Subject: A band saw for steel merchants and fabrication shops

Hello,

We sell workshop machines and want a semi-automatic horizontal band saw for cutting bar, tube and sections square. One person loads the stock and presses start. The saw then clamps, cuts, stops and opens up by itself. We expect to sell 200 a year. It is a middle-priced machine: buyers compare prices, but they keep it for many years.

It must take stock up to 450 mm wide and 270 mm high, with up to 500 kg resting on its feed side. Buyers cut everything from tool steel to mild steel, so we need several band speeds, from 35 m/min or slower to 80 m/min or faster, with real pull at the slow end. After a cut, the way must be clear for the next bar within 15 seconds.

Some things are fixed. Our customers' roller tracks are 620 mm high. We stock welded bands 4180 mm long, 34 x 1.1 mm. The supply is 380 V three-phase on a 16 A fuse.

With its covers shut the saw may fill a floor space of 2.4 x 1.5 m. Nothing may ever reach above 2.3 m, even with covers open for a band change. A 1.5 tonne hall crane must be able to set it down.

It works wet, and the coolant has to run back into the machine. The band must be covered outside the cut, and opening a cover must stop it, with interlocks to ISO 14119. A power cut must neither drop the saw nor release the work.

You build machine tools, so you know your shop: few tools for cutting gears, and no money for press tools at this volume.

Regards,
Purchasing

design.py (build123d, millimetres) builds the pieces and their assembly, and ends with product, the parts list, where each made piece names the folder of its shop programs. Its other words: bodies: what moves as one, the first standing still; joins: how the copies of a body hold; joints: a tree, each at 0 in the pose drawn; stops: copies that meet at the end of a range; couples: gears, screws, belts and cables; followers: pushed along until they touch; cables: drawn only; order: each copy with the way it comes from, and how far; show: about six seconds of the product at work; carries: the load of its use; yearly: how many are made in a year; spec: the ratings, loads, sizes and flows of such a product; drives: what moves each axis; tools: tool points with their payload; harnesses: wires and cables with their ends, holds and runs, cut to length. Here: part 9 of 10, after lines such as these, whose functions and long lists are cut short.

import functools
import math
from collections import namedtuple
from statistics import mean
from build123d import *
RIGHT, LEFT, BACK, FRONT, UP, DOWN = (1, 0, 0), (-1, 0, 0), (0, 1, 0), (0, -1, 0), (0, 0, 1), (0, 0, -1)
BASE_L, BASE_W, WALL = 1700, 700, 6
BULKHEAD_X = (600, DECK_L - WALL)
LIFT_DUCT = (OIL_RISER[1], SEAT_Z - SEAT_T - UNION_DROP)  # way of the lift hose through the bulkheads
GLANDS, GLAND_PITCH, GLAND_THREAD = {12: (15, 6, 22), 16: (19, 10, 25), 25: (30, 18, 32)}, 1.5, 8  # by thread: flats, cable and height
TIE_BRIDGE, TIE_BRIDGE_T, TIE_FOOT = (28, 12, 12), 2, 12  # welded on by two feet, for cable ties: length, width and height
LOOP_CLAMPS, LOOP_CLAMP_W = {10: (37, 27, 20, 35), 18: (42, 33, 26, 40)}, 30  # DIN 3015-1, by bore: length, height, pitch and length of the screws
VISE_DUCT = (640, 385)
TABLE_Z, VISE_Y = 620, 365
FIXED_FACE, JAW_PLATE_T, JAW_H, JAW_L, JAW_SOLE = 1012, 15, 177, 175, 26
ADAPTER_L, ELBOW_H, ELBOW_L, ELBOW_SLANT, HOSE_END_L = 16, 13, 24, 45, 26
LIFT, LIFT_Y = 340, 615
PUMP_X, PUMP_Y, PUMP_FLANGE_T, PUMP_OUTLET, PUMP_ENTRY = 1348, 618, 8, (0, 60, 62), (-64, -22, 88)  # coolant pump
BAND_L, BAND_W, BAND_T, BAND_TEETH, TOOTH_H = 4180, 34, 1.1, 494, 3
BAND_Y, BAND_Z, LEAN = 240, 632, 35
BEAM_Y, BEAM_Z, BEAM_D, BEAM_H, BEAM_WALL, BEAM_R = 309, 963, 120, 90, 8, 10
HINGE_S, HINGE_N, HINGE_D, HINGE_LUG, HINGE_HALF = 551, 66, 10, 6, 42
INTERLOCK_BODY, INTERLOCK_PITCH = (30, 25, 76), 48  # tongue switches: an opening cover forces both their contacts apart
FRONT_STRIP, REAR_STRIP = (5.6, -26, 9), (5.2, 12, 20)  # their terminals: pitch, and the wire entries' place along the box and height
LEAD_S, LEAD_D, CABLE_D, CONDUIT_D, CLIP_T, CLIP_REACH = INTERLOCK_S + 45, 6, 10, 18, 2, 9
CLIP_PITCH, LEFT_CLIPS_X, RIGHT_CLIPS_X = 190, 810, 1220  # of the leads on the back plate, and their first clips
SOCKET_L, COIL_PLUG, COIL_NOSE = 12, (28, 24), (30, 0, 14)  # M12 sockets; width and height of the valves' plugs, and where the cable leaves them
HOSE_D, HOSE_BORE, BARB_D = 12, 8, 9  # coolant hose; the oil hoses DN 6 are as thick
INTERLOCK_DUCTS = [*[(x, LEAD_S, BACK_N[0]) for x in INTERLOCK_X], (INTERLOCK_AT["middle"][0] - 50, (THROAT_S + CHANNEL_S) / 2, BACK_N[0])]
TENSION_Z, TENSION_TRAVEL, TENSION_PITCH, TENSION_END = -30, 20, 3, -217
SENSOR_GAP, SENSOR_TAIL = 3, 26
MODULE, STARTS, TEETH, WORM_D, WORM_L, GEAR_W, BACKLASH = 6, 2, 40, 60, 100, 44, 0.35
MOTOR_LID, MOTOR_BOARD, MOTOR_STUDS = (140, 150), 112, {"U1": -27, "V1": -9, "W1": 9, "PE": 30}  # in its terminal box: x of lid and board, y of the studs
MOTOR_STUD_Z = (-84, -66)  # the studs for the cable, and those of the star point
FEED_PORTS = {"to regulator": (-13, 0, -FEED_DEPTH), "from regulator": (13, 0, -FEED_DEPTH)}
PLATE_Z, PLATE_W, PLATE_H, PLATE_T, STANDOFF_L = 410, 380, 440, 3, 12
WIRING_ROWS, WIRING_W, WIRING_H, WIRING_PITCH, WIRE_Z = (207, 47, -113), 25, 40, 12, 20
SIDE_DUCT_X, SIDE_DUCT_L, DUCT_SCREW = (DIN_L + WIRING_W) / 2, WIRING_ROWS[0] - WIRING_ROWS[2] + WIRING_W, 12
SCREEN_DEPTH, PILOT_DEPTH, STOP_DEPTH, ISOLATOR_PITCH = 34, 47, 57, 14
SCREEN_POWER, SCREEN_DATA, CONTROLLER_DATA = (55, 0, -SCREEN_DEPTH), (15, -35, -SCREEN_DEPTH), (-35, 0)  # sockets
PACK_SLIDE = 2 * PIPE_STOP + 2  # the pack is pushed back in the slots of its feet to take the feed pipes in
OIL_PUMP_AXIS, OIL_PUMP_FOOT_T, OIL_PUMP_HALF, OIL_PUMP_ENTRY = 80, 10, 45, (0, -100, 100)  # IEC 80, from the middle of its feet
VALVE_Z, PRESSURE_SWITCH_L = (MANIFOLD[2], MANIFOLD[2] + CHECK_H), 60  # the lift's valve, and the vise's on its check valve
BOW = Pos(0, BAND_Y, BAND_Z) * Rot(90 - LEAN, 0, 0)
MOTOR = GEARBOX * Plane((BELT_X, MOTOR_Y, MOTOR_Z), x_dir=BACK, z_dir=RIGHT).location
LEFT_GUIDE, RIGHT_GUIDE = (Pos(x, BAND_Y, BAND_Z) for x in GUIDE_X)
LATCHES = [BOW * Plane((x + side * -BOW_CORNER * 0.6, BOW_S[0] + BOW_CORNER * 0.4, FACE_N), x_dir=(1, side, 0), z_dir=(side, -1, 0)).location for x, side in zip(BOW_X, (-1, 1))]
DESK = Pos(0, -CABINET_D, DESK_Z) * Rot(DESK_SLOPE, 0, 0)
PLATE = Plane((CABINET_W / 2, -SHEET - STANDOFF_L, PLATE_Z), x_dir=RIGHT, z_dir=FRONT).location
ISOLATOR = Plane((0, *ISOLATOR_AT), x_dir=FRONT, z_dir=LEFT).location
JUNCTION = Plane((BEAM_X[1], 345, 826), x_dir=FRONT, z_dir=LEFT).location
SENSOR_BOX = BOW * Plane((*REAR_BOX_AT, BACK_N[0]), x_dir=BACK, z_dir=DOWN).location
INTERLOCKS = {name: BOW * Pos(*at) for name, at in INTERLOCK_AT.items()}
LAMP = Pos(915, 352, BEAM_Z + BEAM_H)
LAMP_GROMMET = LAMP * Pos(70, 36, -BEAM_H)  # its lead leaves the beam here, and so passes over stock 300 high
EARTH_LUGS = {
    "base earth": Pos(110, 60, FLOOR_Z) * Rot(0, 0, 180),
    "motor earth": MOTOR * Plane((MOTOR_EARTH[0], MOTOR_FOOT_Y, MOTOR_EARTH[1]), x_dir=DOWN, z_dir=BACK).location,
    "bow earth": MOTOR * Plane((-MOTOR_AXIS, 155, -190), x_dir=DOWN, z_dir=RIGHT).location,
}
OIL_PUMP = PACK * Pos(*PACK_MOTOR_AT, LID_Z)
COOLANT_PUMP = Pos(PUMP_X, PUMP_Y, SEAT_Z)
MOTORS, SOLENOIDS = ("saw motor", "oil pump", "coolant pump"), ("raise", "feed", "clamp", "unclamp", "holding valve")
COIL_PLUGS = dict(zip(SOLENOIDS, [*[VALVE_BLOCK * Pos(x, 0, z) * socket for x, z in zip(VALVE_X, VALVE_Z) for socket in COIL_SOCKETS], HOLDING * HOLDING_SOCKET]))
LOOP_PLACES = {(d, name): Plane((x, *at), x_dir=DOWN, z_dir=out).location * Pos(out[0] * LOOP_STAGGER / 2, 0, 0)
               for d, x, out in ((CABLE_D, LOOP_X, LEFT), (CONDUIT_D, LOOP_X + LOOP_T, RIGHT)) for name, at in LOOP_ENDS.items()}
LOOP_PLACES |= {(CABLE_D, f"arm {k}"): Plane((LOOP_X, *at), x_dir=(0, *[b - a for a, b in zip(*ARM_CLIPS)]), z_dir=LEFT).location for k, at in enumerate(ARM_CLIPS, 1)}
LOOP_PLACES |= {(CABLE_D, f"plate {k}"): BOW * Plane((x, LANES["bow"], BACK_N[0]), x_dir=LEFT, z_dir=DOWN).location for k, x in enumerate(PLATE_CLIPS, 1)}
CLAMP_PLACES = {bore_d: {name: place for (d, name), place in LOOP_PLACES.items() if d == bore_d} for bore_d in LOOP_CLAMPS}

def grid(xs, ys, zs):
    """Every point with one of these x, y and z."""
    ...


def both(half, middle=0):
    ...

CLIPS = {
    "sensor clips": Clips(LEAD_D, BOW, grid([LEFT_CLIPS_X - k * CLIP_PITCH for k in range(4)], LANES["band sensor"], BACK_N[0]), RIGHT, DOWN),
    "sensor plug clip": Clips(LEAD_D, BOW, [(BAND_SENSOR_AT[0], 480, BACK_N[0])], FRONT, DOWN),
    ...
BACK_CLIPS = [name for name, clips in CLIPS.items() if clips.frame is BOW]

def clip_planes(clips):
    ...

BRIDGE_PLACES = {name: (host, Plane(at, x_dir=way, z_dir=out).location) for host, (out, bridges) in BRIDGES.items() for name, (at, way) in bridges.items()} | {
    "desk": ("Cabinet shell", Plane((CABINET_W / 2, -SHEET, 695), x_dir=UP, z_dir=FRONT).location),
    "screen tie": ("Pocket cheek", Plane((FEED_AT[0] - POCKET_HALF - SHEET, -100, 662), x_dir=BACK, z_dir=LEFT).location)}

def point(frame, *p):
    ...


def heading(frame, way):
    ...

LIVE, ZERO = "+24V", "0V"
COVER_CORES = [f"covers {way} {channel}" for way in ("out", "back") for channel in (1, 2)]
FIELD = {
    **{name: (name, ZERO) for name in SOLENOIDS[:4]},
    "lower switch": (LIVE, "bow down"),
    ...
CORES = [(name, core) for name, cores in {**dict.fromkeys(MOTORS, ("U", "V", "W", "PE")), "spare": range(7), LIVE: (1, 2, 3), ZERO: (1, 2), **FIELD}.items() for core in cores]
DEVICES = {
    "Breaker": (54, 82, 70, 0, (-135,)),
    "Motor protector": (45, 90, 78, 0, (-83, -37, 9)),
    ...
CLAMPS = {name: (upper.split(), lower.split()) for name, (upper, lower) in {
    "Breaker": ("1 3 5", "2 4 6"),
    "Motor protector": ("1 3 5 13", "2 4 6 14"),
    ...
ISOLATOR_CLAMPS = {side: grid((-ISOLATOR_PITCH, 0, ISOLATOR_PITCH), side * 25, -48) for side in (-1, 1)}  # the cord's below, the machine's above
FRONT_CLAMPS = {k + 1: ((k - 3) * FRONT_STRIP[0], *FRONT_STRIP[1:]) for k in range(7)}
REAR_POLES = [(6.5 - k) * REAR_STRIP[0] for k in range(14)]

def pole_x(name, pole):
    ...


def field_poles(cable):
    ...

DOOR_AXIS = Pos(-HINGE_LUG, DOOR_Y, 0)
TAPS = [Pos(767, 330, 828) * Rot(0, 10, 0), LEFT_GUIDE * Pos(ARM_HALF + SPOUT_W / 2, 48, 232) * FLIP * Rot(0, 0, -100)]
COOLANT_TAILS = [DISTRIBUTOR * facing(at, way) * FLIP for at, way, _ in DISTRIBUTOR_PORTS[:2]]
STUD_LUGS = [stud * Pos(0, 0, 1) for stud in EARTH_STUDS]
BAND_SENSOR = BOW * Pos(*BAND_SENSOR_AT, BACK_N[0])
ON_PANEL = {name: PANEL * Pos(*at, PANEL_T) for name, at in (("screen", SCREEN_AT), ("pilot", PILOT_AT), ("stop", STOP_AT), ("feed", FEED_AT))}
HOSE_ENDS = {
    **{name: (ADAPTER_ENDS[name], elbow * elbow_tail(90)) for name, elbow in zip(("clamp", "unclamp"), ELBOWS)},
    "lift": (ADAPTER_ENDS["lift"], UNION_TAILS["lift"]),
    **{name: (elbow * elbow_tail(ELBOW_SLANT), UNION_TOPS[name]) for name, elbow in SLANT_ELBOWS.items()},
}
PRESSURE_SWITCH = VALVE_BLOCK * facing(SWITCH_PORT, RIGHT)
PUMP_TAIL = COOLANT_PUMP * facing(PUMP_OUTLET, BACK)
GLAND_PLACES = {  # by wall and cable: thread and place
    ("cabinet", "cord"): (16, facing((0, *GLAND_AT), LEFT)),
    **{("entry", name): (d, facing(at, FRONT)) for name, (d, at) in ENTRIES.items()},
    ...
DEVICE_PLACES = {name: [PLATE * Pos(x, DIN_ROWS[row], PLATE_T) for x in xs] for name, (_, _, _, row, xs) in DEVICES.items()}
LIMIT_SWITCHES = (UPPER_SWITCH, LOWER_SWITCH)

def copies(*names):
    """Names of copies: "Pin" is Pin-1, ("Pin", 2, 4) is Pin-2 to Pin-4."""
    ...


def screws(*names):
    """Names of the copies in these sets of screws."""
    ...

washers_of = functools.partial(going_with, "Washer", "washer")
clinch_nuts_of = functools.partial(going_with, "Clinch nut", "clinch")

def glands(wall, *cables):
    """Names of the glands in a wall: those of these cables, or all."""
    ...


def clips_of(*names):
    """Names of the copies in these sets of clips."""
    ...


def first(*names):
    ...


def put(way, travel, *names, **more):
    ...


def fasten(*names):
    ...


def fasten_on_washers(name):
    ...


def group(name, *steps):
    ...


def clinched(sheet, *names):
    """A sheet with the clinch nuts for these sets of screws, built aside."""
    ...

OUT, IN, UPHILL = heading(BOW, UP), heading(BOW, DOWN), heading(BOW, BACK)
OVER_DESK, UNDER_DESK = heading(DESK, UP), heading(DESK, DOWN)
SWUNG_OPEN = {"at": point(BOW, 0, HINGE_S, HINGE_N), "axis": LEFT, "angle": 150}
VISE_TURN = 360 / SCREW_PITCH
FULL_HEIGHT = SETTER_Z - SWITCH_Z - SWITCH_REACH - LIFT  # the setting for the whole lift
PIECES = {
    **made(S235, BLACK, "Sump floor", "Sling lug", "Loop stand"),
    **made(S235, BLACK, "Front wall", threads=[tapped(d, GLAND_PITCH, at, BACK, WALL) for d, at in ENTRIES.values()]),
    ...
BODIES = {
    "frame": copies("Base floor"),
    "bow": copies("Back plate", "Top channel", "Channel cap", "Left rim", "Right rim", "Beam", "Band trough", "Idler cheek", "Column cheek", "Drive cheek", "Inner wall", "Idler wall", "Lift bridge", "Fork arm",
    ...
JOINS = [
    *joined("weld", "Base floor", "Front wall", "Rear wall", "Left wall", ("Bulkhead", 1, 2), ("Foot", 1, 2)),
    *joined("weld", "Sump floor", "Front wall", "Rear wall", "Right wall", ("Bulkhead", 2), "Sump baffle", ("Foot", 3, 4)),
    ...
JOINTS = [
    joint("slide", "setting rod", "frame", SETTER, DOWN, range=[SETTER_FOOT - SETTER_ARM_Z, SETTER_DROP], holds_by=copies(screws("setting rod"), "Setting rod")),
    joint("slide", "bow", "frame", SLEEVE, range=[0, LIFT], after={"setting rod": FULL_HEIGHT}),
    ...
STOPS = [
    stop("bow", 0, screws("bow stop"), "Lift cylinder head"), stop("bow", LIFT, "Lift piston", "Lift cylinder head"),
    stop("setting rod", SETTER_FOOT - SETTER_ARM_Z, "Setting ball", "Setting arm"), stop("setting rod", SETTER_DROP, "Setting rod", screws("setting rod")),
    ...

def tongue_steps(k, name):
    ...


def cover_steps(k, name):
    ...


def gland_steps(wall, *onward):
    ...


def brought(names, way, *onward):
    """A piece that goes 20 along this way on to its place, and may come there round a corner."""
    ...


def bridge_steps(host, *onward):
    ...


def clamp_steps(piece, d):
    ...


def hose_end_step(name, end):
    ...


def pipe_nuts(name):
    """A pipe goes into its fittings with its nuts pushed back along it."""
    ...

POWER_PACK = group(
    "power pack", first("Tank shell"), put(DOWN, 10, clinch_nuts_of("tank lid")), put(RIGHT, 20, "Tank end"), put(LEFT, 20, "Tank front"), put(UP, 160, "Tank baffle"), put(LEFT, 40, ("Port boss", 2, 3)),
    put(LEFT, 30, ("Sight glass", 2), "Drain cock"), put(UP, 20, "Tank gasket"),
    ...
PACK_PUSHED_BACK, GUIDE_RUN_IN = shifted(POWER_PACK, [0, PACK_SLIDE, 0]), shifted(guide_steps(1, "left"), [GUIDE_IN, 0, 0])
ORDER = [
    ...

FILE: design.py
    put(LEFT, 20, "@inlet hose"), put(heading(TAPS[0], DOWN), 20, "Coolant tap"), put(heading(TAPS[0], DOWN), 20, ("Hose ferrule", 3)), put(BACK, 20, ("Hose ferrule", 4)),
    # Covers, lamp and height setter
    put(IN, 30, ("Cable grommet", 1, 3)), put(OUT, 120, ("Cover switch", 1, 2)),
    {"put": copies(("Cover switch", 3)), "path": [heading(BOW, move) for move in ((0, 0, 2), (-600, 0, 0), (0, 0, 150))]}, fasten("interlocks"),
    cover_steps(1, "left"), put(RIGHT, HINGE_HALF + 5, "@left cover", turn=SWUNG_OPEN), cover_steps(2, "right"), put(RIGHT, HINGE_HALF + 5, "@right cover", turn=SWUNG_OPEN),
    group("middle cover", first("Middle cover"), put(UPHILL, 20, ("Cover hinge socket", 3, 4)), put(OUT, 20, "Rating plate"), put(IN, 40, "Middle striker"), *tongue_steps(3, "middle")),
    put(RIGHT, HINGE_HALF + 5, "@middle cover", turn=SWUNG_OPEN), put(OUT, 15, ("Hinge clip", 1, 6)),
    *[step for k, name in enumerate(("left latch", "right latch")) for step in (put(heading(LATCHES[k], UP), 30, ("Latch base", k + 1), ("Latch lever", k + 1)), fasten(name))],
    put(UP, 30, "Lamp foot", "Lamp switch", "Lamp arm", ("Knuckle screw", 1, 2), "Lamp head", "Lamp bezel", "Lamp lens"), fasten("lamp"),
    put(UP, 20, "Setting arm"), fasten("setting arm"), put(DOWN, 90, "Setting rod"), put(DOWN, 20, "Setting ball"), fasten("setting rod"),
    # Cabinet
    group("cabinet", first("Cabinet shell"), put(DOWN, 20, "Cabinet floor"), put(FRONT, 200, ("Plate boss", 1, 4), "Door strike"), clinched("Desk", "panel"), put(FRONT, 200, "@desk"),
          group("pocket", first("Pocket cheek"), put(RIGHT, 20, "Pocket floor", "Pocket roof"), put(RIGHT, 20, ("Pocket cheek", 2)), *bridge_steps("Pocket cheek")), {"put": ["@pocket"], "path": [[-100, 0, -10], [0, 0, -170], [0, -200, 0]]},
          *bridge_steps("Cabinet shell", [0, 0, -120], [0, -220, 0]), put(LEFT, 20, ("Door hinge pin", 1, 2)),
          put(FRONT, 150, "Earth stud"), put(FRONT, 40, "Door frame"), put(FRONT, 40, "Door lip"), put(FRONT, 40, ("Door lip", 2)), put(LEFT, 20, "Data plate"),
          *[{"put": copies(name), "path": [[0, 0, 22], [0, -150, 0]]} for name in (("Earth lug", 4), ("Toothed washer", 4), "Nut M6")]),
    put(FRONT, 100, "@cabinet"), *fasten_on_washers("cabinet"), *gland_steps("entry", [0, -220, 120]),
    put(LEFT, 40, "Isolator", "Isolator knob"), put(RIGHT, 30, ("Ring nut", 3)), put(RIGHT, 60, "Isolator block"), put(LEFT, 20, "Cable gland"), put(RIGHT, 20, "Gland nut"),
    group("electrics", first("Mounting plate"), put(BACK, 10, clinch_nuts_of("din rails", "wiring ducts")), put(FRONT, 20, ("DIN rail", 1, 3), ("Wiring duct", 1, 3)), put(FRONT, 50, ("Side duct", 1, 2)), fasten("din rails", "wiring ducts"),
          *[put(FRONT, 50, (name, k + 1)) for name, places in DEVICE_PLACES.items() for k in range(len(places))]),
    put(FRONT, 250, "@electrics"), fasten("mounting plate"),
    # The cables are drawn in while the left bay is empty; then their clamps and clips are closed
    *clamp_steps("Cable clip", CABLE_D), *clamp_steps("Conduit clamp", CONDUIT_D),
    *[brought([copy], IN, *[[0, 100, 60]] * (name == "right grommet clip")) for name in BACK_CLIPS for pair in zip(clips_of(name), screws(name)) for copy in pair],
    # Power pack
    POWER_PACK, {"put": ["@power pack"], "path": [[0, 0, 34], [-580, 0, 0]]},
    {"put": copies("Feed return pipe", "Feed pipe"), "path": [[0, PACK_SLIDE / 2, 0], [0, 0, 12], [-170, 0, 0], [0, 0, -25], [-200, 0, 0]], "aside": PACK_PUSHED_BACK},
    pipe_nuts("Feed return pipe"), pipe_nuts("Feed pipe"), *[{"put": names, "path": [[0, 0, 60], [-120, 0, 0]]} for names in (washers_of("tank"), screws("tank"))],
    {"put": copies("Filler cap"), "path": [[0, 0, 12], [-150, 0, 0]]},
    *[hose_end_step(name, end) for name in ("clamp", "unclamp") for end in (0, 1)], hose_end_step("lift", 0),
    # Plugs, and the lids over the wiring
    *[{"put": copies(("Valve plug", k, k + 1)), "path": [[0, 0, 11], [-240, 0, 0]]} for k in (3, 1)], {"put": copies(("Valve plug", 5)), "path": [[-12, 0, 0], [0, 150, 100]]},
    fasten(*[f"{name} plug" for name in SOLENOIDS[:4]]), fasten("holding valve plug"),
    put(LEFT, 30, "Louvre panel"), *fasten_on_washers("louvre panel"), put(BACK, 20, ("Hatch", 1, 2)), fasten("hatch 1", "hatch 2"),
    put(LEFT, 20, "Junction box lid"), fasten("junction lid"), put(IN, 20, "Rear junction box lid"), fasten("sensor lid"), put(UPHILL, 20, "Terminal box lid"), fasten("motor lid"),
    # Door and desk
    group("door", first("Door"), put(LEFT, 20, ("Door hinge socket", 1, 2)), *[put(BACK, 30, name) for name in (("Earth stud", 2), ("Earth lug", 5), ("Toothed washer", 5), ("Nut M6", 2))],
          put(FRONT, 40, "Lock barrel", "Lock plug"), put(BACK, 40, "Barrel nut", "Door seal")),
    put(UP, 24, "@door", turn={"at": point(DOOR_AXIS, 0, 0, 0), "axis": DOWN, "angle": 100}), {"put": copies("Lock cam"), "path": [[0, 12, 0], [-200, 0, 0], [0, 0, 450]]},
    group("panel", first("Control panel"), put(OVER_DESK, 60, "Touchscreen", "Screen glass", "Pilot light", "Stop legend"), put(OVER_DESK, 70, "Stop switch", "Stop button"), put(UNDER_DESK, 70, ("Ring nut", 1, 2), "Feed valve"),
          put(UNDER_DESK, 20, ("Slant elbow", 1, 2)), *[hose_end_step(name, 0) for name in FEED_PORTS],
          put(OVER_DESK, 20, "Feed dial"), put(OVER_DESK, 30, "Feed knob"), put(heading(DESK, BACK), 20, ("Screen clip", 1, 2)), put(heading(DESK, FRONT), 20, ("Screen clip", 3, 4))),
    put(OVER_DESK, 20, "Panel gasket"), {"put": ["@panel"], "path": [heading(DESK, move) for move in ((0, -4, 10), (0, 0, 45), (0, -25, 60))]}, fasten("panel"),
    *[hose_end_step(name, 1) for name in FEED_PORTS],
    put(BACK, 400, "Stock"),
]


# ---------------------------------------------------------------- Wiring

# Supply: 380 V, three phases and earth, 10 A, by the cord to isolator Q0 and breaker F1, 16 A.
#   Saw motor 3 kW 6.8 A: protector Q1, contactor K1 and safety contactor K4 in series, terminal row X1.
#   Oil pump 750 W 2 A: Q2, K2, X1. Coolant pump 45 W 0.2 A: Q3, K3, X1. Power supply G1 0.7 A, on two phases.
# Control: 24 V, 7.5 A from G1, its minus earthed, through the fuses F2, to X1, and on the bow to X2 in the rear box and X3 in the front one.
#   2 A: controller A2, touchscreen, safety relay A1, pilot light, lamp, switches and sensor; 1 A in all.
#   2 A: one contact of the safety relay, and the controller's outputs to K1, K2 and K3; 0.7 A.
#   5 A: its other contact, K4, and the outputs to the five solenoids; two coils of 30 W and the holding valve are on at most, 3.5 A.
#   Safety relay: two channels through the stop button, and two through the three cover switches in series.
#     It closes again only if the mirror contacts of K1 and K4 show that both have dropped; the controller then waits for a new start.
#   Controller inputs: lower and upper limit switch, pressure switch, band sensor, the protectors' contacts and the safety relay's signal.
# Earth: terminals E1 to E4 and one of each motor's four are bonded to the lowest rail; cabinet, door and base each have a stud, and a strap bonds the bow to the saw motor.
ORIGIN, LUG_MOUTH, GLAND_GRIP, FERRULE_L = (0, 0, 0), (22, 0, 3.2), 12, 5
CORE_COLOURS, EARTH = ("brown", "black", "grey"), "green-yellow"
MAINS_AMPS, SUPPLY_AMPS, COIL_AMPS, LAMP_AMPS, SIGNAL_AMPS = 10, 0.7, 0.23, 0.21, 0.02
MOTOR_AMPS, MOTOR_MM2 = dict(zip(MOTORS, (6.8, 2, 0.2))), dict(zip(MOTORS, (2.5, 1.5, 1.5)))
SOLENOID_AMPS = dict(zip(SOLENOIDS, (1.25, 1.25, 1.25, 1.25, 0.75)))
TAGS = {"F1": ("Breaker", 1), "G1": ("Power supply", 1), "F2": ("Fuse terminals", 1), "A1": ("Safety relay", 1), "A2": ("Controller", 1), "K4": ("Safety contactor", 1), "X1": ("Terminal row", 1),
        **{f"{letter}{k + 1}": (name, k + 1) for letter, name in (("Q", "Motor protector"), ("K", "Contactor"), ("E", "Earth terminal")) for k in range(len(DEVICE_PLACES[name]))}}
PLATE_WIRED, PLATE_FITTED = "Breaker-1", screws("mounting plate")[0]  # the plate is wired on the bench, the machine once the plate is in


def terminal(cable, core):
    return f"X1.{CORES.index((cable, core)) + 1}"


def three_phases(net, start, end, mm2, amps):
    """start and end: a device, and its three clamps."""
    (a, these), (b, those) = start, end
    return [[f"{net} L{k + 1}", f"{a}.{these[k]}", f"{b}.{those[k]}", f"{mm2} mm2 black", amps] for k in range(3)]


def control(net, start, end, amps=SIGNAL_AMPS, mm2=0.75):
    return [net, start, end, f"{mm2} mm2 {'white' if net == ZERO else 'blue'}", amps]


MAINS_WIRES = [
    *three_phases("fused", ("F1", "246"), ("Q1", "135"), 2.5, MAINS_AMPS),
    *three_phases("fused", ("Q1", "135"), ("Q2", "135"), 2.5, 2.9),
    *three_phases("fused", ("Q2", "135"), ("Q3", "135"), 2.5, 0.9),
    *[[f"fused L{k}", f"Q3.{2 * k - 1}", f"G1.L{k}", "2.5 mm2 black", SUPPLY_AMPS] for k in (1, 2)],
    *three_phases("saw motor switched", ("K1", "246"), ("K4", "135"), 2.5, MOTOR_AMPS["saw motor"]),
    *[wire for k, (name, last) in enumerate(zip(MOTORS, ("K4", "K2", "K3")), 1) for wire in (
        *three_phases(f"{name} protected", (f"Q{k}", "246"), (f"K{k}", "135"), MOTOR_MM2[name], MOTOR_AMPS[name]),
        *three_phases(name, (last, "246"), ("X1", [pole + 1 for pole in field_poles(name)]), MOTOR_MM2[name], MOTOR_AMPS[name]))],
    ["PE", "G1.PE", "E1.PE", f"2.5 mm2 {EARTH}"],
    [f"{ZERO}>PE", "G1.-", "E2.PE", f"1.5 mm2 {EARTH}"],
]
CONTROL_WIRES = [
    control("+24V unfused", "G1.+", "F2.1", 5.2, 1.5), control(ZERO, "G1.-2", terminal("bow", ZERO), 5.2, 1.5),
    # What is always on
    control(LIVE, "F2.2", terminal(LIVE, 1), 1), control(LIVE, terminal("lower switch", LIVE), "A2.L+", 0.2), control(LIVE, terminal("pressure switch", LIVE), "A2.C3"), control(LIVE, terminal("bow", LIVE), "A1.A1", 0.15),
    control(ZERO, terminal("clamp", ZERO), "A2.M", 0.2), control(ZERO, terminal("unclamp", ZERO), "A2.1M"), control(ZERO, terminal("holding valve", ZERO), "A1.A2", 0.15),
    control(LIVE, terminal(LIVE, 3), "screen.1", 0.25), control(ZERO, terminal("raise", ZERO), "screen.2", 0.25),
    ["PE", "E3.PE", "A2.FE", f"0.75 mm2 {EARTH}"], ["PE", "E4.PE", "screen.3", f"0.75 mm2 {EARTH}"],
    # The safety relay's sensor circuits, its feedback loop, and what its two contacts feed
    *[control(f"stop {way} {channel}", f"A1.S{channel}{k}", f"stop.{channel}{k}") for channel in (1, 2) for k, way in ((1, "out"), (2, "back"))],
    *[control(net, f"A1.{clamp}", terminal("bow", net)) for net, clamp in zip(COVER_CORES, ("S31", "S41", "S32", "S42"))],
    control("feedback out", "A1.Y1", "K1.21"), control("feedback", "K1.22", "K4.22"), control("feedback back", "K4.21", "A1.Y2"),
    control("+24V contactors", "F2.4", "A1.13", 0.7), control("contactors enabled", "A1.14", "A2.C1", 0.7),
    control("+24V valves", "F2.6", "A1.23", 3.5, 1), control("valves enabled", "A1.24", "K4.A1", 3.5, 1), control("valves enabled", "K4.A1", "A2.C2", 3.25, 1),
    # The controller's outputs
    *[control(f"{name} on", f"A2.Q{k}", f"K{k + 1}.A1", COIL_AMPS) for k, name in enumerate(MOTORS)],
    control(ZERO, "K1.A2", "K4.A2", COIL_AMPS), control(ZERO, "K4.A2", terminal(ZERO, 1), 2 * COIL_AMPS), control(ZERO, "K2.A2", "K3.A2", COIL_AMPS), control(ZERO, "K3.A2", terminal(ZERO, 2), 2 * COIL_AMPS),
    *[control(name, f"A2.Q{k}", terminal(name, name), SOLENOID_AMPS[name]) for k, name in enumerate(SOLENOIDS, 3)],
    control("pilot", "A2.Q8", "pilot.X1"), control(ZERO, terminal("feed", ZERO), "pilot.X2"),
    # Its inputs
    *[control(net, terminal(cable, net), f"A2.I{k}") for k, (cable, net) in enumerate((("lower switch", "bow down"), ("pressure switch", "clamped"), ("bow", "band running"), ("bow", "bow up")))],
    control(LIVE, terminal(LIVE, 2), "Q1.13"), control("saw ready", "Q1.14", "Q2.14"), control("oil ready", "Q2.13", "Q3.13"), control("motors ready", "Q3.14", "A2.I4"),
    control("guards shut", "A1.Y32", "A2.I5"),
]


def end(copy, by, frame, at=ORIGIN, out=UP, **ways):
    return {"on": copy, "by": by, "at": point(frame, *at), "out": heading(frame, out), **{word: heading(frame, way) for word, way in ways.items()}}


def wire_ends(copy, by, frame, pins, out, **ways):
    """Single wires, each at its own place."""
    middle = [sum(values) / len(pins) for values in zip(*pins.values())]
    return end(copy, by, frame, middle, out, **ways) | {"pins": {str(pin): point(frame, *at) for pin, at in pins.items()}}


def clamp_place(tag, clamp):
    """Where a wire enters a device on the rails, and its edge: 1 above, -1 below."""
    name, _ = TAGS[tag]
    upper, lower = CLAMPS[name]
    edge, pole = (1, upper.index(clamp)) if clamp in upper else (-1, lower.index(clamp))
    return (pole_x(name, pole), edge * DEVICES[name][1] / 2, WIRE_Z), edge


def slot_of(tag, clamp):
    """The duct beside a clamp, and its nearest slot; the desk's wires leave the top duct at its middle."""
    if tag not in TAGS:
        return 0, 0
    (name, k), ((x, _, _), edge) = TAGS[tag], clamp_place(tag, clamp)
    _, _, _, row, xs = DEVICES[name]
    return row + (edge < 0), round((xs[k - 1] + x) / WIRING_PITCH)


def ferrules(tag, *clamps):
    name, k = TAGS[tag]
    return wire_ends(f"{name}-{k}", "ferrule", DEVICE_PLACES[name][k - 1], {clamp: clamp_place(tag, clamp)[0] for clamp in clamps}, (0, clamp_place(tag, clamps[0])[1], 0))


def lug(k, copy):
    return end(copy, "ring M6", [*EARTH_LUGS.values(), *STUD_LUGS][k - 1], LUG_MOUTH, RIGHT, row=UP) | {"drawn": f"Earth lug-{k}"}


def spot(frame, at=ORIGIN, along=RIGHT):
    return {"at": point(frame, *at), "along": heading(frame, along)}


def gland(wall, cable):
    return {"by": glands(wall, cable)[0], **spot(GLAND_PLACES[wall, cable][1], (0, 0, GLAND_GRIP), UP)}


def jacket_end(wall, cable):
    """A cable's jacket ends just inside its gland."""
    d, place = GLAND_PLACES[wall, cable]
    return {"by": "strip", "body": "frame" if wall in ("cabinet", "entry") else "bow",
            **(spot(place, (0, 0, GLANDS[d][2] + 4), UP) if wall == "entry" else spot(place, (0, 0, -GLAND_THREAD - 2), DOWN))}


def ties(diameters, *names):
    """Cable ties round a bundle, on these bridges."""
    across = math.hypot(*diameters) * (1.2 if len(diameters) > 1 else 1)
    return {name: {"tie": f"Tie bridge-{list(BRIDGE_PLACES).index(name) + 1}", **spot(BRIDGE_PLACES[name][1], (0, 0, TIE_BRIDGE[2] + across / 2))} for name in names}


def clip_eyes(name):
    """The middle of each clip of a set, with X along its line."""
    clips = CLIPS[name]
    return [clips.frame * plane.location * Pos(0, 0, clips.d / 2 + CLIP_T + 0.1) for plane in clip_planes(clips)]


def clipped(*names):
    """The clips of these sets, numbered along their cable."""
    eyes = [pair for name in names for pair in zip(clips_of(name), clip_eyes(name))]
    return {f"clip {k}": {"by": copy, **spot(eye), "after": copy} for k, (copy, eye) in enumerate(eyes, 1)}


def in_line(count):
    """A lead through so many clips in a row."""
    return [item for k in range(1, count + 1) for item in (CLIP_PITCH, f"clip {k}")][1:]


def clamped(piece, d):
    return {name: {"by": f"{piece}-{k}", **spot(place, (0, 0, LOOP_CLAMPS[d][1] / 2)), "after": f"{piece}-{k}"} for k, (name, place) in enumerate(CLAMP_PLACES[d].items(), 1)}


def loop(d, length):
    """A line hangs in a U between its clamps on stand and arm, and still has slack at the top of the lift."""
    x = point(LOOP_PLACES[d, "stand"], 0, 0, LOOP_CLAMPS[d][1] / 2)[0]
    return "stand", length, *[(x, *at) for at in LOOP_WAY], "arm"


def harness(name, *parts, after=PLATE_FITTED, **own):
    """Gathers ends, holds, runs, wires and cables."""
    whole = {"name": name, "after": after}
    for part in (*parts, own):
        for word, items in part.items():
            whole[word] = {**whole.get(word, {}), **items} if isinstance(items, dict) else [*whole.get(word, []), *items]
    return whole


def stretches(parent, wires):
    """Those stretches of a tree that wires use, each from one end or branch to the next."""
    def to_root(node):
        return {node} | to_root(parent[node]) if node in parent else set()

    links = {}
    for node in sorted({node for _, a, b, *_ in wires for node in to_root(a.split(".")[0]) ^ to_root(b.split(".")[0])}):
        links.setdefault(node, []).append(parent[node])
        links.setdefault(parent[node], []).append(node)
    for way in [[node, beside] for node in links if len(links[node]) != 2 for beside in links[node]]:
        while len(links[way[-1]]) == 2:
            way += [node for node in links[way[-1]] if node != way[-2]]
        if way[0] < way[-1]:
            yield way


def ducted(wires, side, high):
    """The wires on the mounting plate. Each leaves its clamp through the nearest slot, and runs so high over the ducts' floor;
    the rows' ducts meet in the left (-1) or right (1) one."""
    slots = {}
    for tag, clamp in dict.fromkeys(tuple(pin.split(".")) for wire in wires for pin in wire[1:3]):
        slots.setdefault(slot_of(tag, clamp), {}).setdefault(tag, []).append(clamp)
    ends, parent, places, ducts, jogs, runs = {}, {}, {}, {}, {}, []
    for row, y in enumerate(WIRING_ROWS):
        before = f"side duct {row + 1}"
        places[before], ducts[before] = spot(PLATE, (side * SIDE_DUCT_X, y, PLATE_T + high), BACK), f"Side duct-{1 + (side > 0)}"
        parent |= {before: f"side duct {row}"} if row else {}
        for slot in sorted((slot for its_row, slot in slots if its_row == row), reverse=side > 0):
            node = f"duct {row + 1} slot {slot}"
            parent[node], places[node], ducts[node], before = before, spot(PLATE, (slot * WIRING_PITCH, y, PLATE_T + high)), f"Wiring duct-{row + 1}", node
            for tag, clamps in slots[row, slot].items():
                if tag in TAGS:
                    name, edge = f"{tag} {clamps[0]}", clamp_place(tag, clamps[0])[1]
                    ends[name], parent[name] = ferrules(tag, *clamps), node
                    jogs[name] = point(Pos(ends[name]["at"]), 0, 0, edge * (FERRULE_L + 2)), point(PLATE, slot * WIRING_PITCH, y - edge * (WIRING_W / 2 + 2), PLATE_T + WIRE_Z)
                else:
                    parent |= {tag: "desk", "desk": node}
                    jogs["desk"] = [point(PLATE, slot * WIRING_PITCH, y + WIRING_W, PLATE_T + high)]
    pins = {f"{name.split()[0]}.{clamp}": f"{name}.{clamp}" for name, its_end in ends.items() for clamp in its_end["pins"]}
    wires = [[net, pins.get(a, a), pins.get(b, b), *rest] for net, a, b, *rest in wires]
    holds = {}
    for way in stretches(parent, wires):
        if ducts.keys() & way:
            holds |= {node: places[node] for node in (way[0], way[-1]) if node in places}
            points = [*jogs.get(way[0], []), *[places[node]["at"] for node in way[1:-1]], *jogs.get(way[-1], [])[::-1]]
            trunk = ducts.keys() >= set(way) and math.dist(places[way[0]]["at"], places[way[-1]]["at"]) > WIRING_W
            runs.append({"via": [way[0], 0, *points, way[-1]], "dressed": True} | ({"in": min(ducts[node] for node in way)} if trunk else {}))
    return {"ends": ends, "holds": holds, "runs": runs, "wires": wires}


# Cables: kind, diameter, and for each core its net, its pin at the far end, its colour and its current
def motor_cores(name, pins):
    return [*[(f"{name} L{k + 1}", pins[k], CORE_COLOURS[k], MOTOR_AMPS.get(name, MAINS_AMPS)) for k in range(3)], ("PE", pins[3], EARTH, 0)]


def cover_cores(before, behind):
    return [(f"covers {net} {channel}", f"{channel}{k}", colour, SIGNAL_AMPS)
            for k, net, colours in ((1, before, ("brown", "white")), (2, behind, ("blue", "black"))) for channel, colour in enumerate(colours, 1)]


Cable = namedtuple("Cable", "mm2 kind d cores")
CABLES = {
    "cord": Cable(2.5, "flex supply cord", CABLE_D, motor_cores("mains", ("L1", "L2", "L3", "PE"))),
    "saw motor": Cable(MOTOR_MM2["saw motor"], "PUR chain cable", CABLE_D, motor_cores("saw motor", list(MOTOR_STUDS))),
    **{name: Cable(MOTOR_MM2[name], "PUR cable 600 V", CABLE_D, motor_cores(name, "1234")) for name in MOTORS[1:]},  # pin 4 is the plug's leading earth contact
    **{name: Cable(0.75, "PUR cable", LEAD_D, [(name, "1", "brown", amps), (ZERO, "2", "blue", amps)]) for name, amps in SOLENOID_AMPS.items()},
    **{name: Cable(0.75, "PUR cable", LEAD_D, [(LIVE, pins[0], "brown", SIGNAL_AMPS), (net, pins[1], "black", SIGNAL_AMPS)])
       for name, net, pins in (("lower switch", "bow down", ("13", "14")), ("upper switch", "bow up", ("13", "14")), ("pressure switch", "clamped", "14"))},
    "bow": Cable(0.75, "PUR chain cable", CABLE_D, [(net, str(pole), colour, 0.25 if net in (LIVE, ZERO) else SIGNAL_AMPS) for net, pole, colour in zip(
        FIELD["bow"], (1, 2, 3, 14, 4, 5, 10, 11), ("red", "blue", "grey", "pink", "brown", "white", "green", "yellow"))]),
    "link": Cable(0.75, "PUR cable", LEAD_D, [(LIVE, "1", "brown", 0.23), (ZERO, "2", "blue", LAMP_AMPS), ("bow up", "3", "black", SIGNAL_AMPS)]),
    "lamp": Cable(0.75, "PUR cable", LEAD_D, [(LIVE, "1", "brown", LAMP_AMPS), (ZERO, "2", "blue", LAMP_AMPS)]),
    "band sensor": Cable(0.75, "PUR cable", LEAD_D, [(LIVE, "1", "brown", SIGNAL_AMPS), (ZERO, "3", "blue", SIGNAL_AMPS), ("band running", "4", "black", SIGNAL_AMPS)]),
    **{f"{name} switch": Cable(0.5, "PUR cable", LEAD_D, cover_cores(*nets)) for name, nets in (("left", ("out", "left")), ("right", ("left", "right")), ("middle", ("right", "back")))},
}


def cable(name, start, finish):
    mm2, kind, d, cores = CABLES[name]
    return {"cables": [{"kind": f"{len(cores)}x{mm2} {kind}", "d": d, "from": start, "to": finish, "cores": [[net, pin, pin, colour, amps] for net, pin, colour, amps in cores]}]}


def stripped(wall, name, pins):
    """A cable is gripped by its gland in this wall; behind it, its cores go on to these pins."""
    jacket, grip = jacket_end(wall, name), gland(wall, name)
    return {"ends": {f"{name} cores {wall}": jacket}, "holds": {f"{name} {wall}": grip},
            "runs": [[f"{name} cores {wall}", round(math.dist(jacket["at"], grip["at"])), f"{name} {wall}"]],
            "wires": [[net, f"{name} cores {wall}.{pin}", to, f"{CABLES[name].mm2} mm2 {colour}", amps] for (net, pin, colour, amps), to in zip(CABLES[name].cores, pins)]}


def fanned(wall, name, pins, ends):
    """The same, with a run from the jacket's end to each group of its terminals."""
    part = stripped(wall, name, pins)
    return part | {"ends": part["ends"] | ends, "runs": part["runs"] + [{"via": [f"{name} cores {wall}", 0, to], "dressed": True} for to in ends]}


def from_cabinet(name, finish=None):
    """A cable from the lower clamps of its terminals."""
    clamps = [f"{pole + 1}'" for pole in field_poles(name)]
    return fanned("entry", name, [f"X1 {name}.{clamp}" for clamp in clamps], {f"X1 {name}": ferrules("X1", *clamps)}) | cable(name, f"{name} cores entry", finish or name)


def in_rear_box(name, side, *groups):
    """A cable on the left (-1) or right (1) side of the rear box's terminals: its poles, in groups that lie together."""
    _, y, z = REAR_STRIP
    ends = {f"X2 {poles[0]}": wire_ends("Rear junction box-1", "ferrule", SENSOR_BOX, {pole: (REAR_POLES[pole - 1], side * y, z) for pole in poles}, (0, side, 0)) for poles in groups}
    pins = {pin: f"{to}.{pin}" for to in ends for pin in ends[to]["pins"]}
    return fanned("rear box", name, [pins[core[1]] for core in CABLES[name].cores] if len(groups) > 1 else pins.values(), ends)


def in_front_box(name, clamps):
    """A cable's cores go down the front box to these clamps."""
    ends = {"X3": wire_ends("Junction box-1", "spring", JUNCTION, {k: FRONT_CLAMPS[k] for k in clamps}, BACK)}
    return fanned("front box", name, [f"X3.{k}" for k in clamps], ends)


def valve_plug(name, valve):
    plug = f"Valve plug-{SOLENOIDS.index(name) + 1}"
    return end(valve, "screw", COIL_PLUGS[name], COIL_NOSE, RIGHT) | {"drawn": plug, "after": plug, "fitted_in_place": True, "pitch": 2.5}

def cover_switch(name, side, poles, clips, *way):
    """A cover switch's lead: from the rear box along the back plate, and through its grommet."""
    lead, k = f"{name} switch", list(INTERLOCKS).index(name)
    at, out = ((-INTERLOCK_BODY[0] / 2, -5, 5), LEFT) if name == "middle" else ((0, INTERLOCK_BODY[1] / 2, 5), BACK)
    grommet = [point(BOW * Pos(*INTERLOCK_DUCTS[k]), 0, 0, n) for n in (-5, 16)]
    return harness(f"{name.title()} cover switch", in_rear_box(lead, side, poles), cable(lead, f"{lead} cores rear box", lead),
                   ends={lead: end(f"Cover switch-{k + 1}", "lead", INTERLOCKS[name], at, out)}, holds=clipped(*clips), runs=[[f"{lead} rear box", *way, *grommet, lead]])


def isolator_ends(side, clamps):
    return wire_ends("Isolator block-1", "ferrule", ISOLATOR, dict(zip(clamps, ISOLATOR_CLAMPS[side])), (0, side, 0))


def bond(name, start, finish, *way, **more):
    return harness(f"{name} earth", ends={"from": start, "to": finish}, runs=[["from", *way, "to"]],
                   wires=[["PE", "from." + next(iter(start.get("pins", "1"))), "to.1", f"4 mm2 flex {EARTH}"]], **more)


def limit_switch_lead(k):
    return end(f"Switch gland-{k}", "lead", LIMIT_SWITCHES[k - 1], (0, -53, 16), FRONT)


CORD_WAY, CORD_END = [(-55, -40), (-40, 300), (-40, 700), (-15, 780), (60, 805), (600, 800)], (1700, 800, CABLE_D / 2)  # on the floor
LOOP_WAY, PACK_FITTED = [(815, 330), (905, 225), (1000, 330)], screws("tank")[0]

# Cut lengths, and every way inside the machine and behind it
HARNESSES = [
    # The cord lies 3 m along the floor, and is wired to the shop's supply
    harness("Supply cord", stripped("cabinet", "cord", ("Q0.1", "Q0.3", "Q0.5", "E1.PE'")), cable("cord", "supply", "cord cores cabinet"),
            ends={"supply": {"by": "open", "at": CORD_END, "out": LEFT}, "Q0": isolator_ends(-1, "135"), "E1": ferrules("E1", "PE'")},
            holds=ties([3.7] * 4, "cord 1", "cord 2"),
            runs=[["cord cabinet", 2860, (-55, -134, 165), (-68, -134, 110), (-66, -115, 40), *[(*at, CORD_END[2]) for at in CORD_WAY], "supply"],
                  {"via": ["cord cores cabinet", 175, (42, -128, 215), "cord 1", 231, "cord 2", 108, "Q0"], "cover": "sleeve"},
                  ["cord cores cabinet", 180, (70, -110, 165), (66, -50, 175), "E1"]]),
    harness("Isolator link", ends={"Q0": isolator_ends(1, "246"), "F1": ferrules("F1", *"135")}, wires=three_phases("isolated", ("Q0", "246"), ("F1", "135"), 2.5, MAINS_AMPS),
            runs=[{"via": ["Q0", 0, (62, -108, 732), (83, -90, 715), (83, -68, 612), (83, -50, 596), "F1"], "dressed": True, "cover": "ties"}]),
    # Mains wires lie low in the ducts and change rows at the left; 24 V lies above them and changes rows at the right
    harness("Panel mains", ducted(MAINS_WIRES, -1, 11), after=PLATE_WIRED),
    harness("Panel control", ducted(CONTROL_WIRES, 1, 28), after=PLATE_WIRED,
            ends={"screen": end("Touchscreen-1", "pluggable 5.08 3", ON_PANEL["screen"], SCREEN_POWER, DOWN, row=RIGHT),
                  "pilot": wire_ends("Pilot light-1", "ferrule", ON_PANEL["pilot"], dict(zip(("X1", "X2"), grid(0, both(4), -PILOT_DEPTH))), DOWN),
                  "stop": wire_ends("Stop switch-1", "ferrule", ON_PANEL["stop"], dict(zip((11, 12, 21, 22), grid(both(4), both(4), -STOP_DEPTH))), DOWN)},
            holds={"desk": ties([2.4] * 9, "desk")["desk"] | {"after": PLATE_FITTED}},
            runs=[{"via": ["desk", *way], "cover": "spiral"} for way in (
                (165, (205, -28, 722), (200, -50, 680), "screen"), (175, (235, -30, 735), (280, -40, 700), "pilot"), (215, (245, -14, 742), (330, -14, 712), "stop"))]),
    harness("Screen cable", ends={"controller": end("Controller-1", "RJ45", DEVICE_PLACES["Controller"][0], (*CONTROLLER_DATA, DEVICES["Controller"][2]), row=RIGHT),
                                  "screen": end("Touchscreen-1", "RJ45", ON_PANEL["screen"], SCREEN_DATA, DOWN, row=RIGHT)},
            holds=ties([5.5], "screen tie"), cables=[{"kind": "Cat6 screened patch cable", "d": 5.5, "from": "controller", "to": "screen"}],
            runs=[["controller", 340, (288, -145, 420), (292, -145, 620), "screen tie", 185, (260, -65, 650), (200, -78, 655), "screen"]]),
    bond("Cabinet", ferrules("E3", "PE'"), lug(4, "Earth stud-1"), 140, (72, -60, 140)),
    bond("Base", ferrules("E4", "PE'"), lug(1, "Base floor-1"), 74, (82, -48, 185), "gland", 210, (70, 45, 130), (58, 60, 45), holds={"gland": gland("entry", "earth")}),
    bond("Door", ferrules("E2", "PE'"), lug(5, "Earth stud-2"), 285, (66, -55, 195), (50, -80, 250), (30, -128, 380), "door", 225, (50, -150, 260), holds=ties([4.2], "door"), after="@door"),
    bond("Bow", lug(2, "Saw motor-1"), lug(3, "Motor plate-1"), 170, point(MOTOR, -65, 128, -265), after=screws("bow earth")[0]),
    # Motor cables keep to the lower row of tie bridges; the saw's goes on in a conduit, which hangs in a loop between stand and arm
    harness("Motors", from_cabinet("saw motor", "saw motor cores motor"), from_cabinet("coolant pump"),
            fanned("motor", "saw motor", [f"saw motor.{stud}" for stud in MOTOR_STUDS],
                   {"saw motor": wire_ends("Saw motor-1", "ring M5", MOTOR, {stud: (MOTOR_BOARD, y, MOTOR_STUD_Z[0]) for stud, y in MOTOR_STUDS.items()}, DOWN, row=RIGHT)}),
            ends={"coolant pump": end("Coolant pump-1", "M12 power 4", COOLANT_PUMP * Pos(*PUMP_ENTRY), (0, -SOCKET_L, 0), FRONT, exit=(1, 0, 1))},
            holds={**ties([CABLE_D] * 2, *[f"motors {k}" for k in range(1, 9)]), "saw riser": gland("riser", "saw motor"), "pump riser": gland("riser", "coolant pump"), **clamped("Conduit clamp", CONDUIT_D)},
            runs=[["saw motor entry", 250, (125, 65, 115), "motors 1"], ["coolant pump entry", 180, (175, 50, 125), "motors 1"],
                  ["motors 1", 221, "motors 2", 195, "motors 3", 241, "motors 4", 220, "motors 5", 350, (552, 638, 275), (603, 632, 318), "motors 6", 161, "motors 7", 325, (1057, 628, 318), "motors 8"],
                  ["motors 8", 250, (1335, 530, 345), "pump riser", 145, (1345, 545, 520), "coolant pump"], ["motors 8", 310, (1290, 520, 325), (1350, 465, 335), "saw riser"],
                  {"via": ["saw riser", 600, (1400, 480, 510), (1480, 620, 590), (1500, 770, 600), *loop(CONDUIT_D, 1040),
                           305, (1515, 985, 945), (1590, 935, 985), "saw motor motor"], "cover": "conduit 13"}]),
    harness("Oil pump", from_cabinet("oil pump"), after=PACK_FITTED,
            ends={"oil pump": end("Oil pump-1", "M12 power 4", OIL_PUMP * Pos(*OIL_PUMP_ENTRY), (0, -SOCKET_L, 0), FRONT, exit=(-1, 0, -1))},
            runs=[["oil pump entry", 210, (130, 65, 195), "oil pump"]]),
    # These hang under the deck, over the power pack's way out
    harness("Valves", *[from_cabinet(name) for name in SOLENOIDS[:4]],
            ends={name: valve_plug(name, valve) for name, valve in zip(SOLENOIDS, ["Lift valve-1"] * 2 + ["Solenoid valve-1"] * 2)},
            holds={**ties([LEAD_D] * 4, *[f"valves {k}" for k in range(1, 5)]), **ties([LEAD_D] * 2, "valves 5")},
            runs=[*[[f"{name} entry", (130, 162)[k % 2], "valves 1"] for k, name in enumerate(SOLENOIDS[:4])],
                  ["valves 1", 175, "valves 2", 178, "valves 3", 161, "valves 4", 126, "valves 5"],
                  ["valves 4", 165, (65, 362, 340), "raise"], ["valves 4", 180, (95, 365, 370), "clamp"], ["valves 5", 165, (65, 486, 340), "feed"], ["valves 5", 180, (95, 489, 370), "unclamp"]]),
    harness("Lower switch", from_cabinet("lower switch"), ends={"lower switch": limit_switch_lead(2)},
            holds={**ties([LEAD_D], *[f"switch {k}" for k in range(1, 5)]), "deck": gland("deck", "lower switch")},
            runs=[["lower switch entry", 148, "switch 1", 215, (260, 52, 388), "switch 2", 191, "switch 3", 191, "switch 4", 172, (250, 620, 386), "deck", 125, "lower switch"]]),
    # Control cables keep to the upper row of tie bridges
    harness("Bow", from_cabinet("bow", "bow cores rear box"), from_cabinet("holding valve"), from_cabinet("pressure switch"), in_rear_box("bow", 1, (1, 2, 3, 4, 5), (10, 11, 14)),
            ends={"holding valve": valve_plug("holding valve", "Holding valve-1"),
                  "pressure switch": end("Pressure switch-1", "M12 4", PRESSURE_SWITCH, (0, 0, PRESSURE_SWITCH_L + SOCKET_L)) | {"after": PACK_FITTED}},
            holds={**ties([CABLE_D, LEAD_D, LEAD_D], "control 1", "control 2", "control 3"), **ties([CABLE_D, LEAD_D], "control 4", "control 5"), **ties([CABLE_D], "control 6"),
                   "deck": gland("deck", "holding valve"), "riser": gland("riser", "bow"), **clamped("Cable clip", CABLE_D)},
            runs=[["bow entry", 175, "control 1"], ["holding valve entry", 210, "control 1"], ["pressure switch entry", 185, "control 1"],
                  ["control 1", 192, "control 2", 231, "control 3", 485, (555, 540, 270), (560, 595, 322), (603, 610, 340), "control 4", 161, "control 5", 360, (1057, 615, 343), "control 6", 220, (1330, 490, 352), "riser"],
                  ["control 3", 255, "pressure switch"], ["control 5", 140, "deck", 210, (1035, 668, 545), "holding valve"],
                  ["riser", 540, (1395, 515, 495), (1445, 630, 585), (1462, 770, 600), *loop(CABLE_D, 1060),
                   175, "arm 1", 188, "arm 2", 147, "plate 1", 165, "plate 2", 119, "bow rear box"]]),
    cover_switch("left", -1, (4, 5, 6, 7), ("left switch clips", "left grommet clip"), 124, *in_line(5), 147, "clip 6", 175),
    cover_switch("right", 1, (6, 7, 8, 9), ("right switch clips", "right grommet clip"), 124, *in_line(3), 162, "clip 4", 175),
    cover_switch("middle", -1, (8, 9, 10, 11), (), 240, point(BOW, 850, 500, -70)),
    harness("Band sensor", in_rear_box("band sensor", -1, (1, 2, 3)), cable("band sensor", "band sensor cores rear box", "sensor"),
            ends={"sensor": end("Band sensor-1", "M12 4", BAND_SENSOR, (0, 0, -SENSOR_TAIL - SOCKET_L), DOWN, exit=BACK)}, holds=clipped("sensor clips", "sensor plug clip"),
            runs=[["band sensor rear box", 124, *in_line(4), 192, point(BOW, 155, 562, -56), "clip 5", 160, "sensor"]]),
    # The link joins the two boxes. It and the lamp's lead stay above stock 300 high until they have passed the fixed jaw's face
    harness("Link", in_rear_box("link", -1, (12, 13, 14)), in_front_box("link", (1, 2, 3)), cable("link", "link cores rear box", "link cores front box"),
            holds=clipped("link clip"), runs=[["link rear box", 63, "clip 1", 238, (1025, 500, 930), (1075, 455, 882), "link front box"]]),
    harness("Lamp", in_front_box("lamp", (4, 5)), cable("lamp", "lamp cores front box", "lamp"), ends={"lamp": end("Lamp foot-1", "lead", LAMP, out=DOWN)}, after="Lamp foot-1",
            holds={"grommet": {"by": "Lamp grommet-1", **spot(LAMP_GROMMET, (0, 0, BEAM_WALL / 2), UP)}},
            runs=[["lamp", 132, "grommet", 190, (1005, 396, 935), (1045, 412, 912), (1090, 418, 880), "lamp front box"]]),
    harness("Upper switch", in_front_box("upper switch", (6, 7)), cable("upper switch", "upper switch cores front box", "upper switch"), ends={"upper switch": limit_switch_lead(1)},
            runs=[["upper switch", 155, (1165, 285, 872), (1128, 277, 856), "upper switch front box"]]),
]


# ---------------------------------------------------------------- Hoses


def oil_hose(name, hosts, *way, last=1):
    """hosts: what its two swivel nuts connect; last: the nut that is screwed on last."""
    nuts = [f"Oil hose end-{2 * list(HOSE_ENDS).index(name) + k}" for k in (1, 2)]
    ends = {side: end(host, "fitting", place, (0, 0, HOSE_END_L)) | {"drawn": nut} for side, host, nut, place in zip(("from", "to"), copies(*hosts), nuts, HOSE_ENDS[name])}
    return harness(f"{name.capitalize()} hose", ends=ends, runs=[["from", *way, "to"]], cables=[{"kind": "black hydraulic hose", "d": HOSE_D, "from": "from", "to": "to"}], after=nuts[last])


def line(d, finish, *through):
    return {"d": d, "finish": finish, "through": [list(p) for p in through]}


def on(body, frame, at, way):
    return body, point(frame, *at), heading(frame, way)


# Oil: the pump runs through the whole cycle. Its compensator holds 22 bar and gives only the flow that is drawn; the relief valve backs it at 25.
#   Clamp: its coil stays on through the cut, so the pump makes up leakage and bedding. Under 20 bar, which is 7.5 kN, the pressure switch stops band and feed.
#   Feed: the lift valve shuts the pump's oil off, and sends the cylinder's through the open holding valve to the feed valve.
#   Raise: the pump's oil goes through the holding valve to the cylinder. Without current the bow stands and the vise stays shut.
OIL_HOSES = [
    oil_hose("clamp", ("Manifold", "Clamp cylinder head"), 637, (180, 592, 269), (74, 646, 355), (WALL / 2, VISE_DUCT[0], VISE_DUCT[1] - 7), (-54, 601, 396), (-92, 525, 455)),
    oil_hose("unclamp", ("Manifold", ("Clamp cylinder head", 2)), 765, (185, 591, 247), (93, 646, 350), (WALL / 2, VISE_DUCT[0], VISE_DUCT[1] + 7), (-60, 590, 408), (-92, 490, 465), (-20, 385, 504)),
    oil_hose("lift", ("Manifold", "Bulkhead union"), 1000, (170, 575, 262), (260, 600, 305), (450, 555, 338), *[(x + WALL / 2, *LIFT_DUCT) for x in BULKHEAD_X], last=0),
    *[oil_hose(name, ("Feed valve", ("Bulkhead union", k)), 265) for k, name in enumerate(FEED_PORTS, 2)],
]

# Coolant: from the pump to the first tap, and from the distributor to the second. The loop hangs left of the two cables', and is long enough for the whole lift.
PVC, BARB = "#c4c3c6 plastic", ((0, 0, 6), UP)
HOSE_LOOP = [("frame", (1370, 905, 525), (0.2, 1, 0.9)), ("bow", (1395, 985, 750), UP), ("bow", (1395, 870, 985), (-0.1, -0.7, 0.5))]
COOLANT_HOSES = [
    line(HOSE_D, PVC, on("frame", PUMP_TAIL, *BARB), *HOSE_LOOP, *[on("bow", eye, (0, 0, 0), RIGHT) for eye in clip_eyes("hose clips")],
         ("bow", (1068, 620, 990), (0, -1, -0.7)), ("bow", (1062, 520, 950), FRONT), ("bow", (1025, 400, 948), (-0.6, -1, 0)), ("bow", (932, 325, 838), (-0.6, -0.2, -1)), ("bow", (868, 280, 738), (-0.3, -0.6, -1)), ("bow", (760, 285, 628), (-1, 1, 0.4)),
         on("bow", TAPS[0], (0, 0, -110), UP), on("bow", TAPS[0], (0, 0, -12), UP)),
    line(HOSE_D, PVC, on("bow", COOLANT_TAILS[1], (0, 0, 6), UP), ("bow", (840, 470, 935), (-0.8, 0.7, -0.2)), ("bow", (695, 475, 930), (-0.9, -0.5, 0.1)), on("left guide", LEFT_GUIDE, (65, 115, 318), (-0.3, -0.6, -0.1)),
         on("left guide", TAPS[1], (0, 0, -12), UP)),
]

product = {
    "name": "Semi-automatic horizontal band saw",
    "yearly": 200,
    "pieces": PIECES,
    "bodies": BODIES,
    "joins": JOINS,
    "joints": JOINTS,
    "stops": STOPS,
    "couples": [
        {"follows": "worm", "drive": "drive wheel", "ratio": TEETH / STARTS, "between": copies("Worm", "Worm wheel")},
        {"follows": "motor", "drive": "worm", "between": copies("Motor pulley", "Worm pulley"), "belt": "V-belt-1"},
        {"follows": "idler", "drive": "drive wheel", "between": copies("Idler wheel", "Drive wheel"), "belt": "Saw band-1"},
        {"follows": "jaw", "drive": "handwheel", "ratio": 1 / VISE_TURN, "between": copies("Jaw nut", "Vise screw")},
        {"follows": "tension slide", "drive": "tension screw", "ratio": TENSION_PITCH / 360, "between": copies("Tension slider", "Tension screw")},
    ],
    "followers": [{"joint": "upper plunger", "between": copies("Switch plunger", "Setting ball"), "toward": -1},
                  {"joint": "lower plunger", "between": copies(("Switch plunger", 2), "Fork"), "toward": -1}],
    "drives": [
        # 3 kW at 1420 rpm is 20.2 N m; belt 122 : 228, worm 20 : 1, efficiency 0.8
        {"joint": "drive wheel", "by": copies("Saw motor", "Saw motor shaft"), "rated": 600, "peak": 1300, "speed": 228, "brake": False},
        # 22 bar and 9 l/min; the seat valve on its cylinder holds the bow, and the pilot check the vise
        {"joint": "bow", "by": copies("Lift cylinder barrel", "Lift piston"), "rated": 11000, "peak": 11000, "speed": 30, "brake": True},
        {"joint": "clamp", "by": copies("Clamp cylinder barrel", "Clamp piston"), "rated": 8250, "peak": 8250, "speed": 40, "brake": True},
    ],
    "tools": [{"on": "Vise bed-1", "at": [FIXED_FACE - 250, VISE_Y, TABLE_Z], "payload_kg": 600},  # a metre of 300 round
              {"on": "Guide head-2", "at": [FIXED_FACE, BAND_Y, BAND_Z - BAND_W / 2], "payload_kg": 0}],
    "cables": COOLANT_HOSES,
    "harnesses": HARNESSES + OIL_HOSES,
    "order": ORDER,
    "show": [
        {"move": {"setting rod": FULL_HEIGHT, "clamp": -50}, "seconds": 0.5},
        {"move": {"bow": LIFT, "handwheel": -24 * VISE_TURN}, "seconds": 1.2},
        {"move": {"left guide": 240, "handwheel": 0}, "seconds": 0.9},
        {"move": {"clamp": 0}, "seconds": 0.6},
        {"move": {"bow": 0, "drive wheel": 720, "brush": -2160, **{f"twist roller {k}": 3600 * way for k, way in enumerate((-1, 1, 1, -1), 1)}}, "seconds": 3, "steady": True},
    ],
    "carries": [{"on": copies("Vise bed"), "newtons": 5900}],
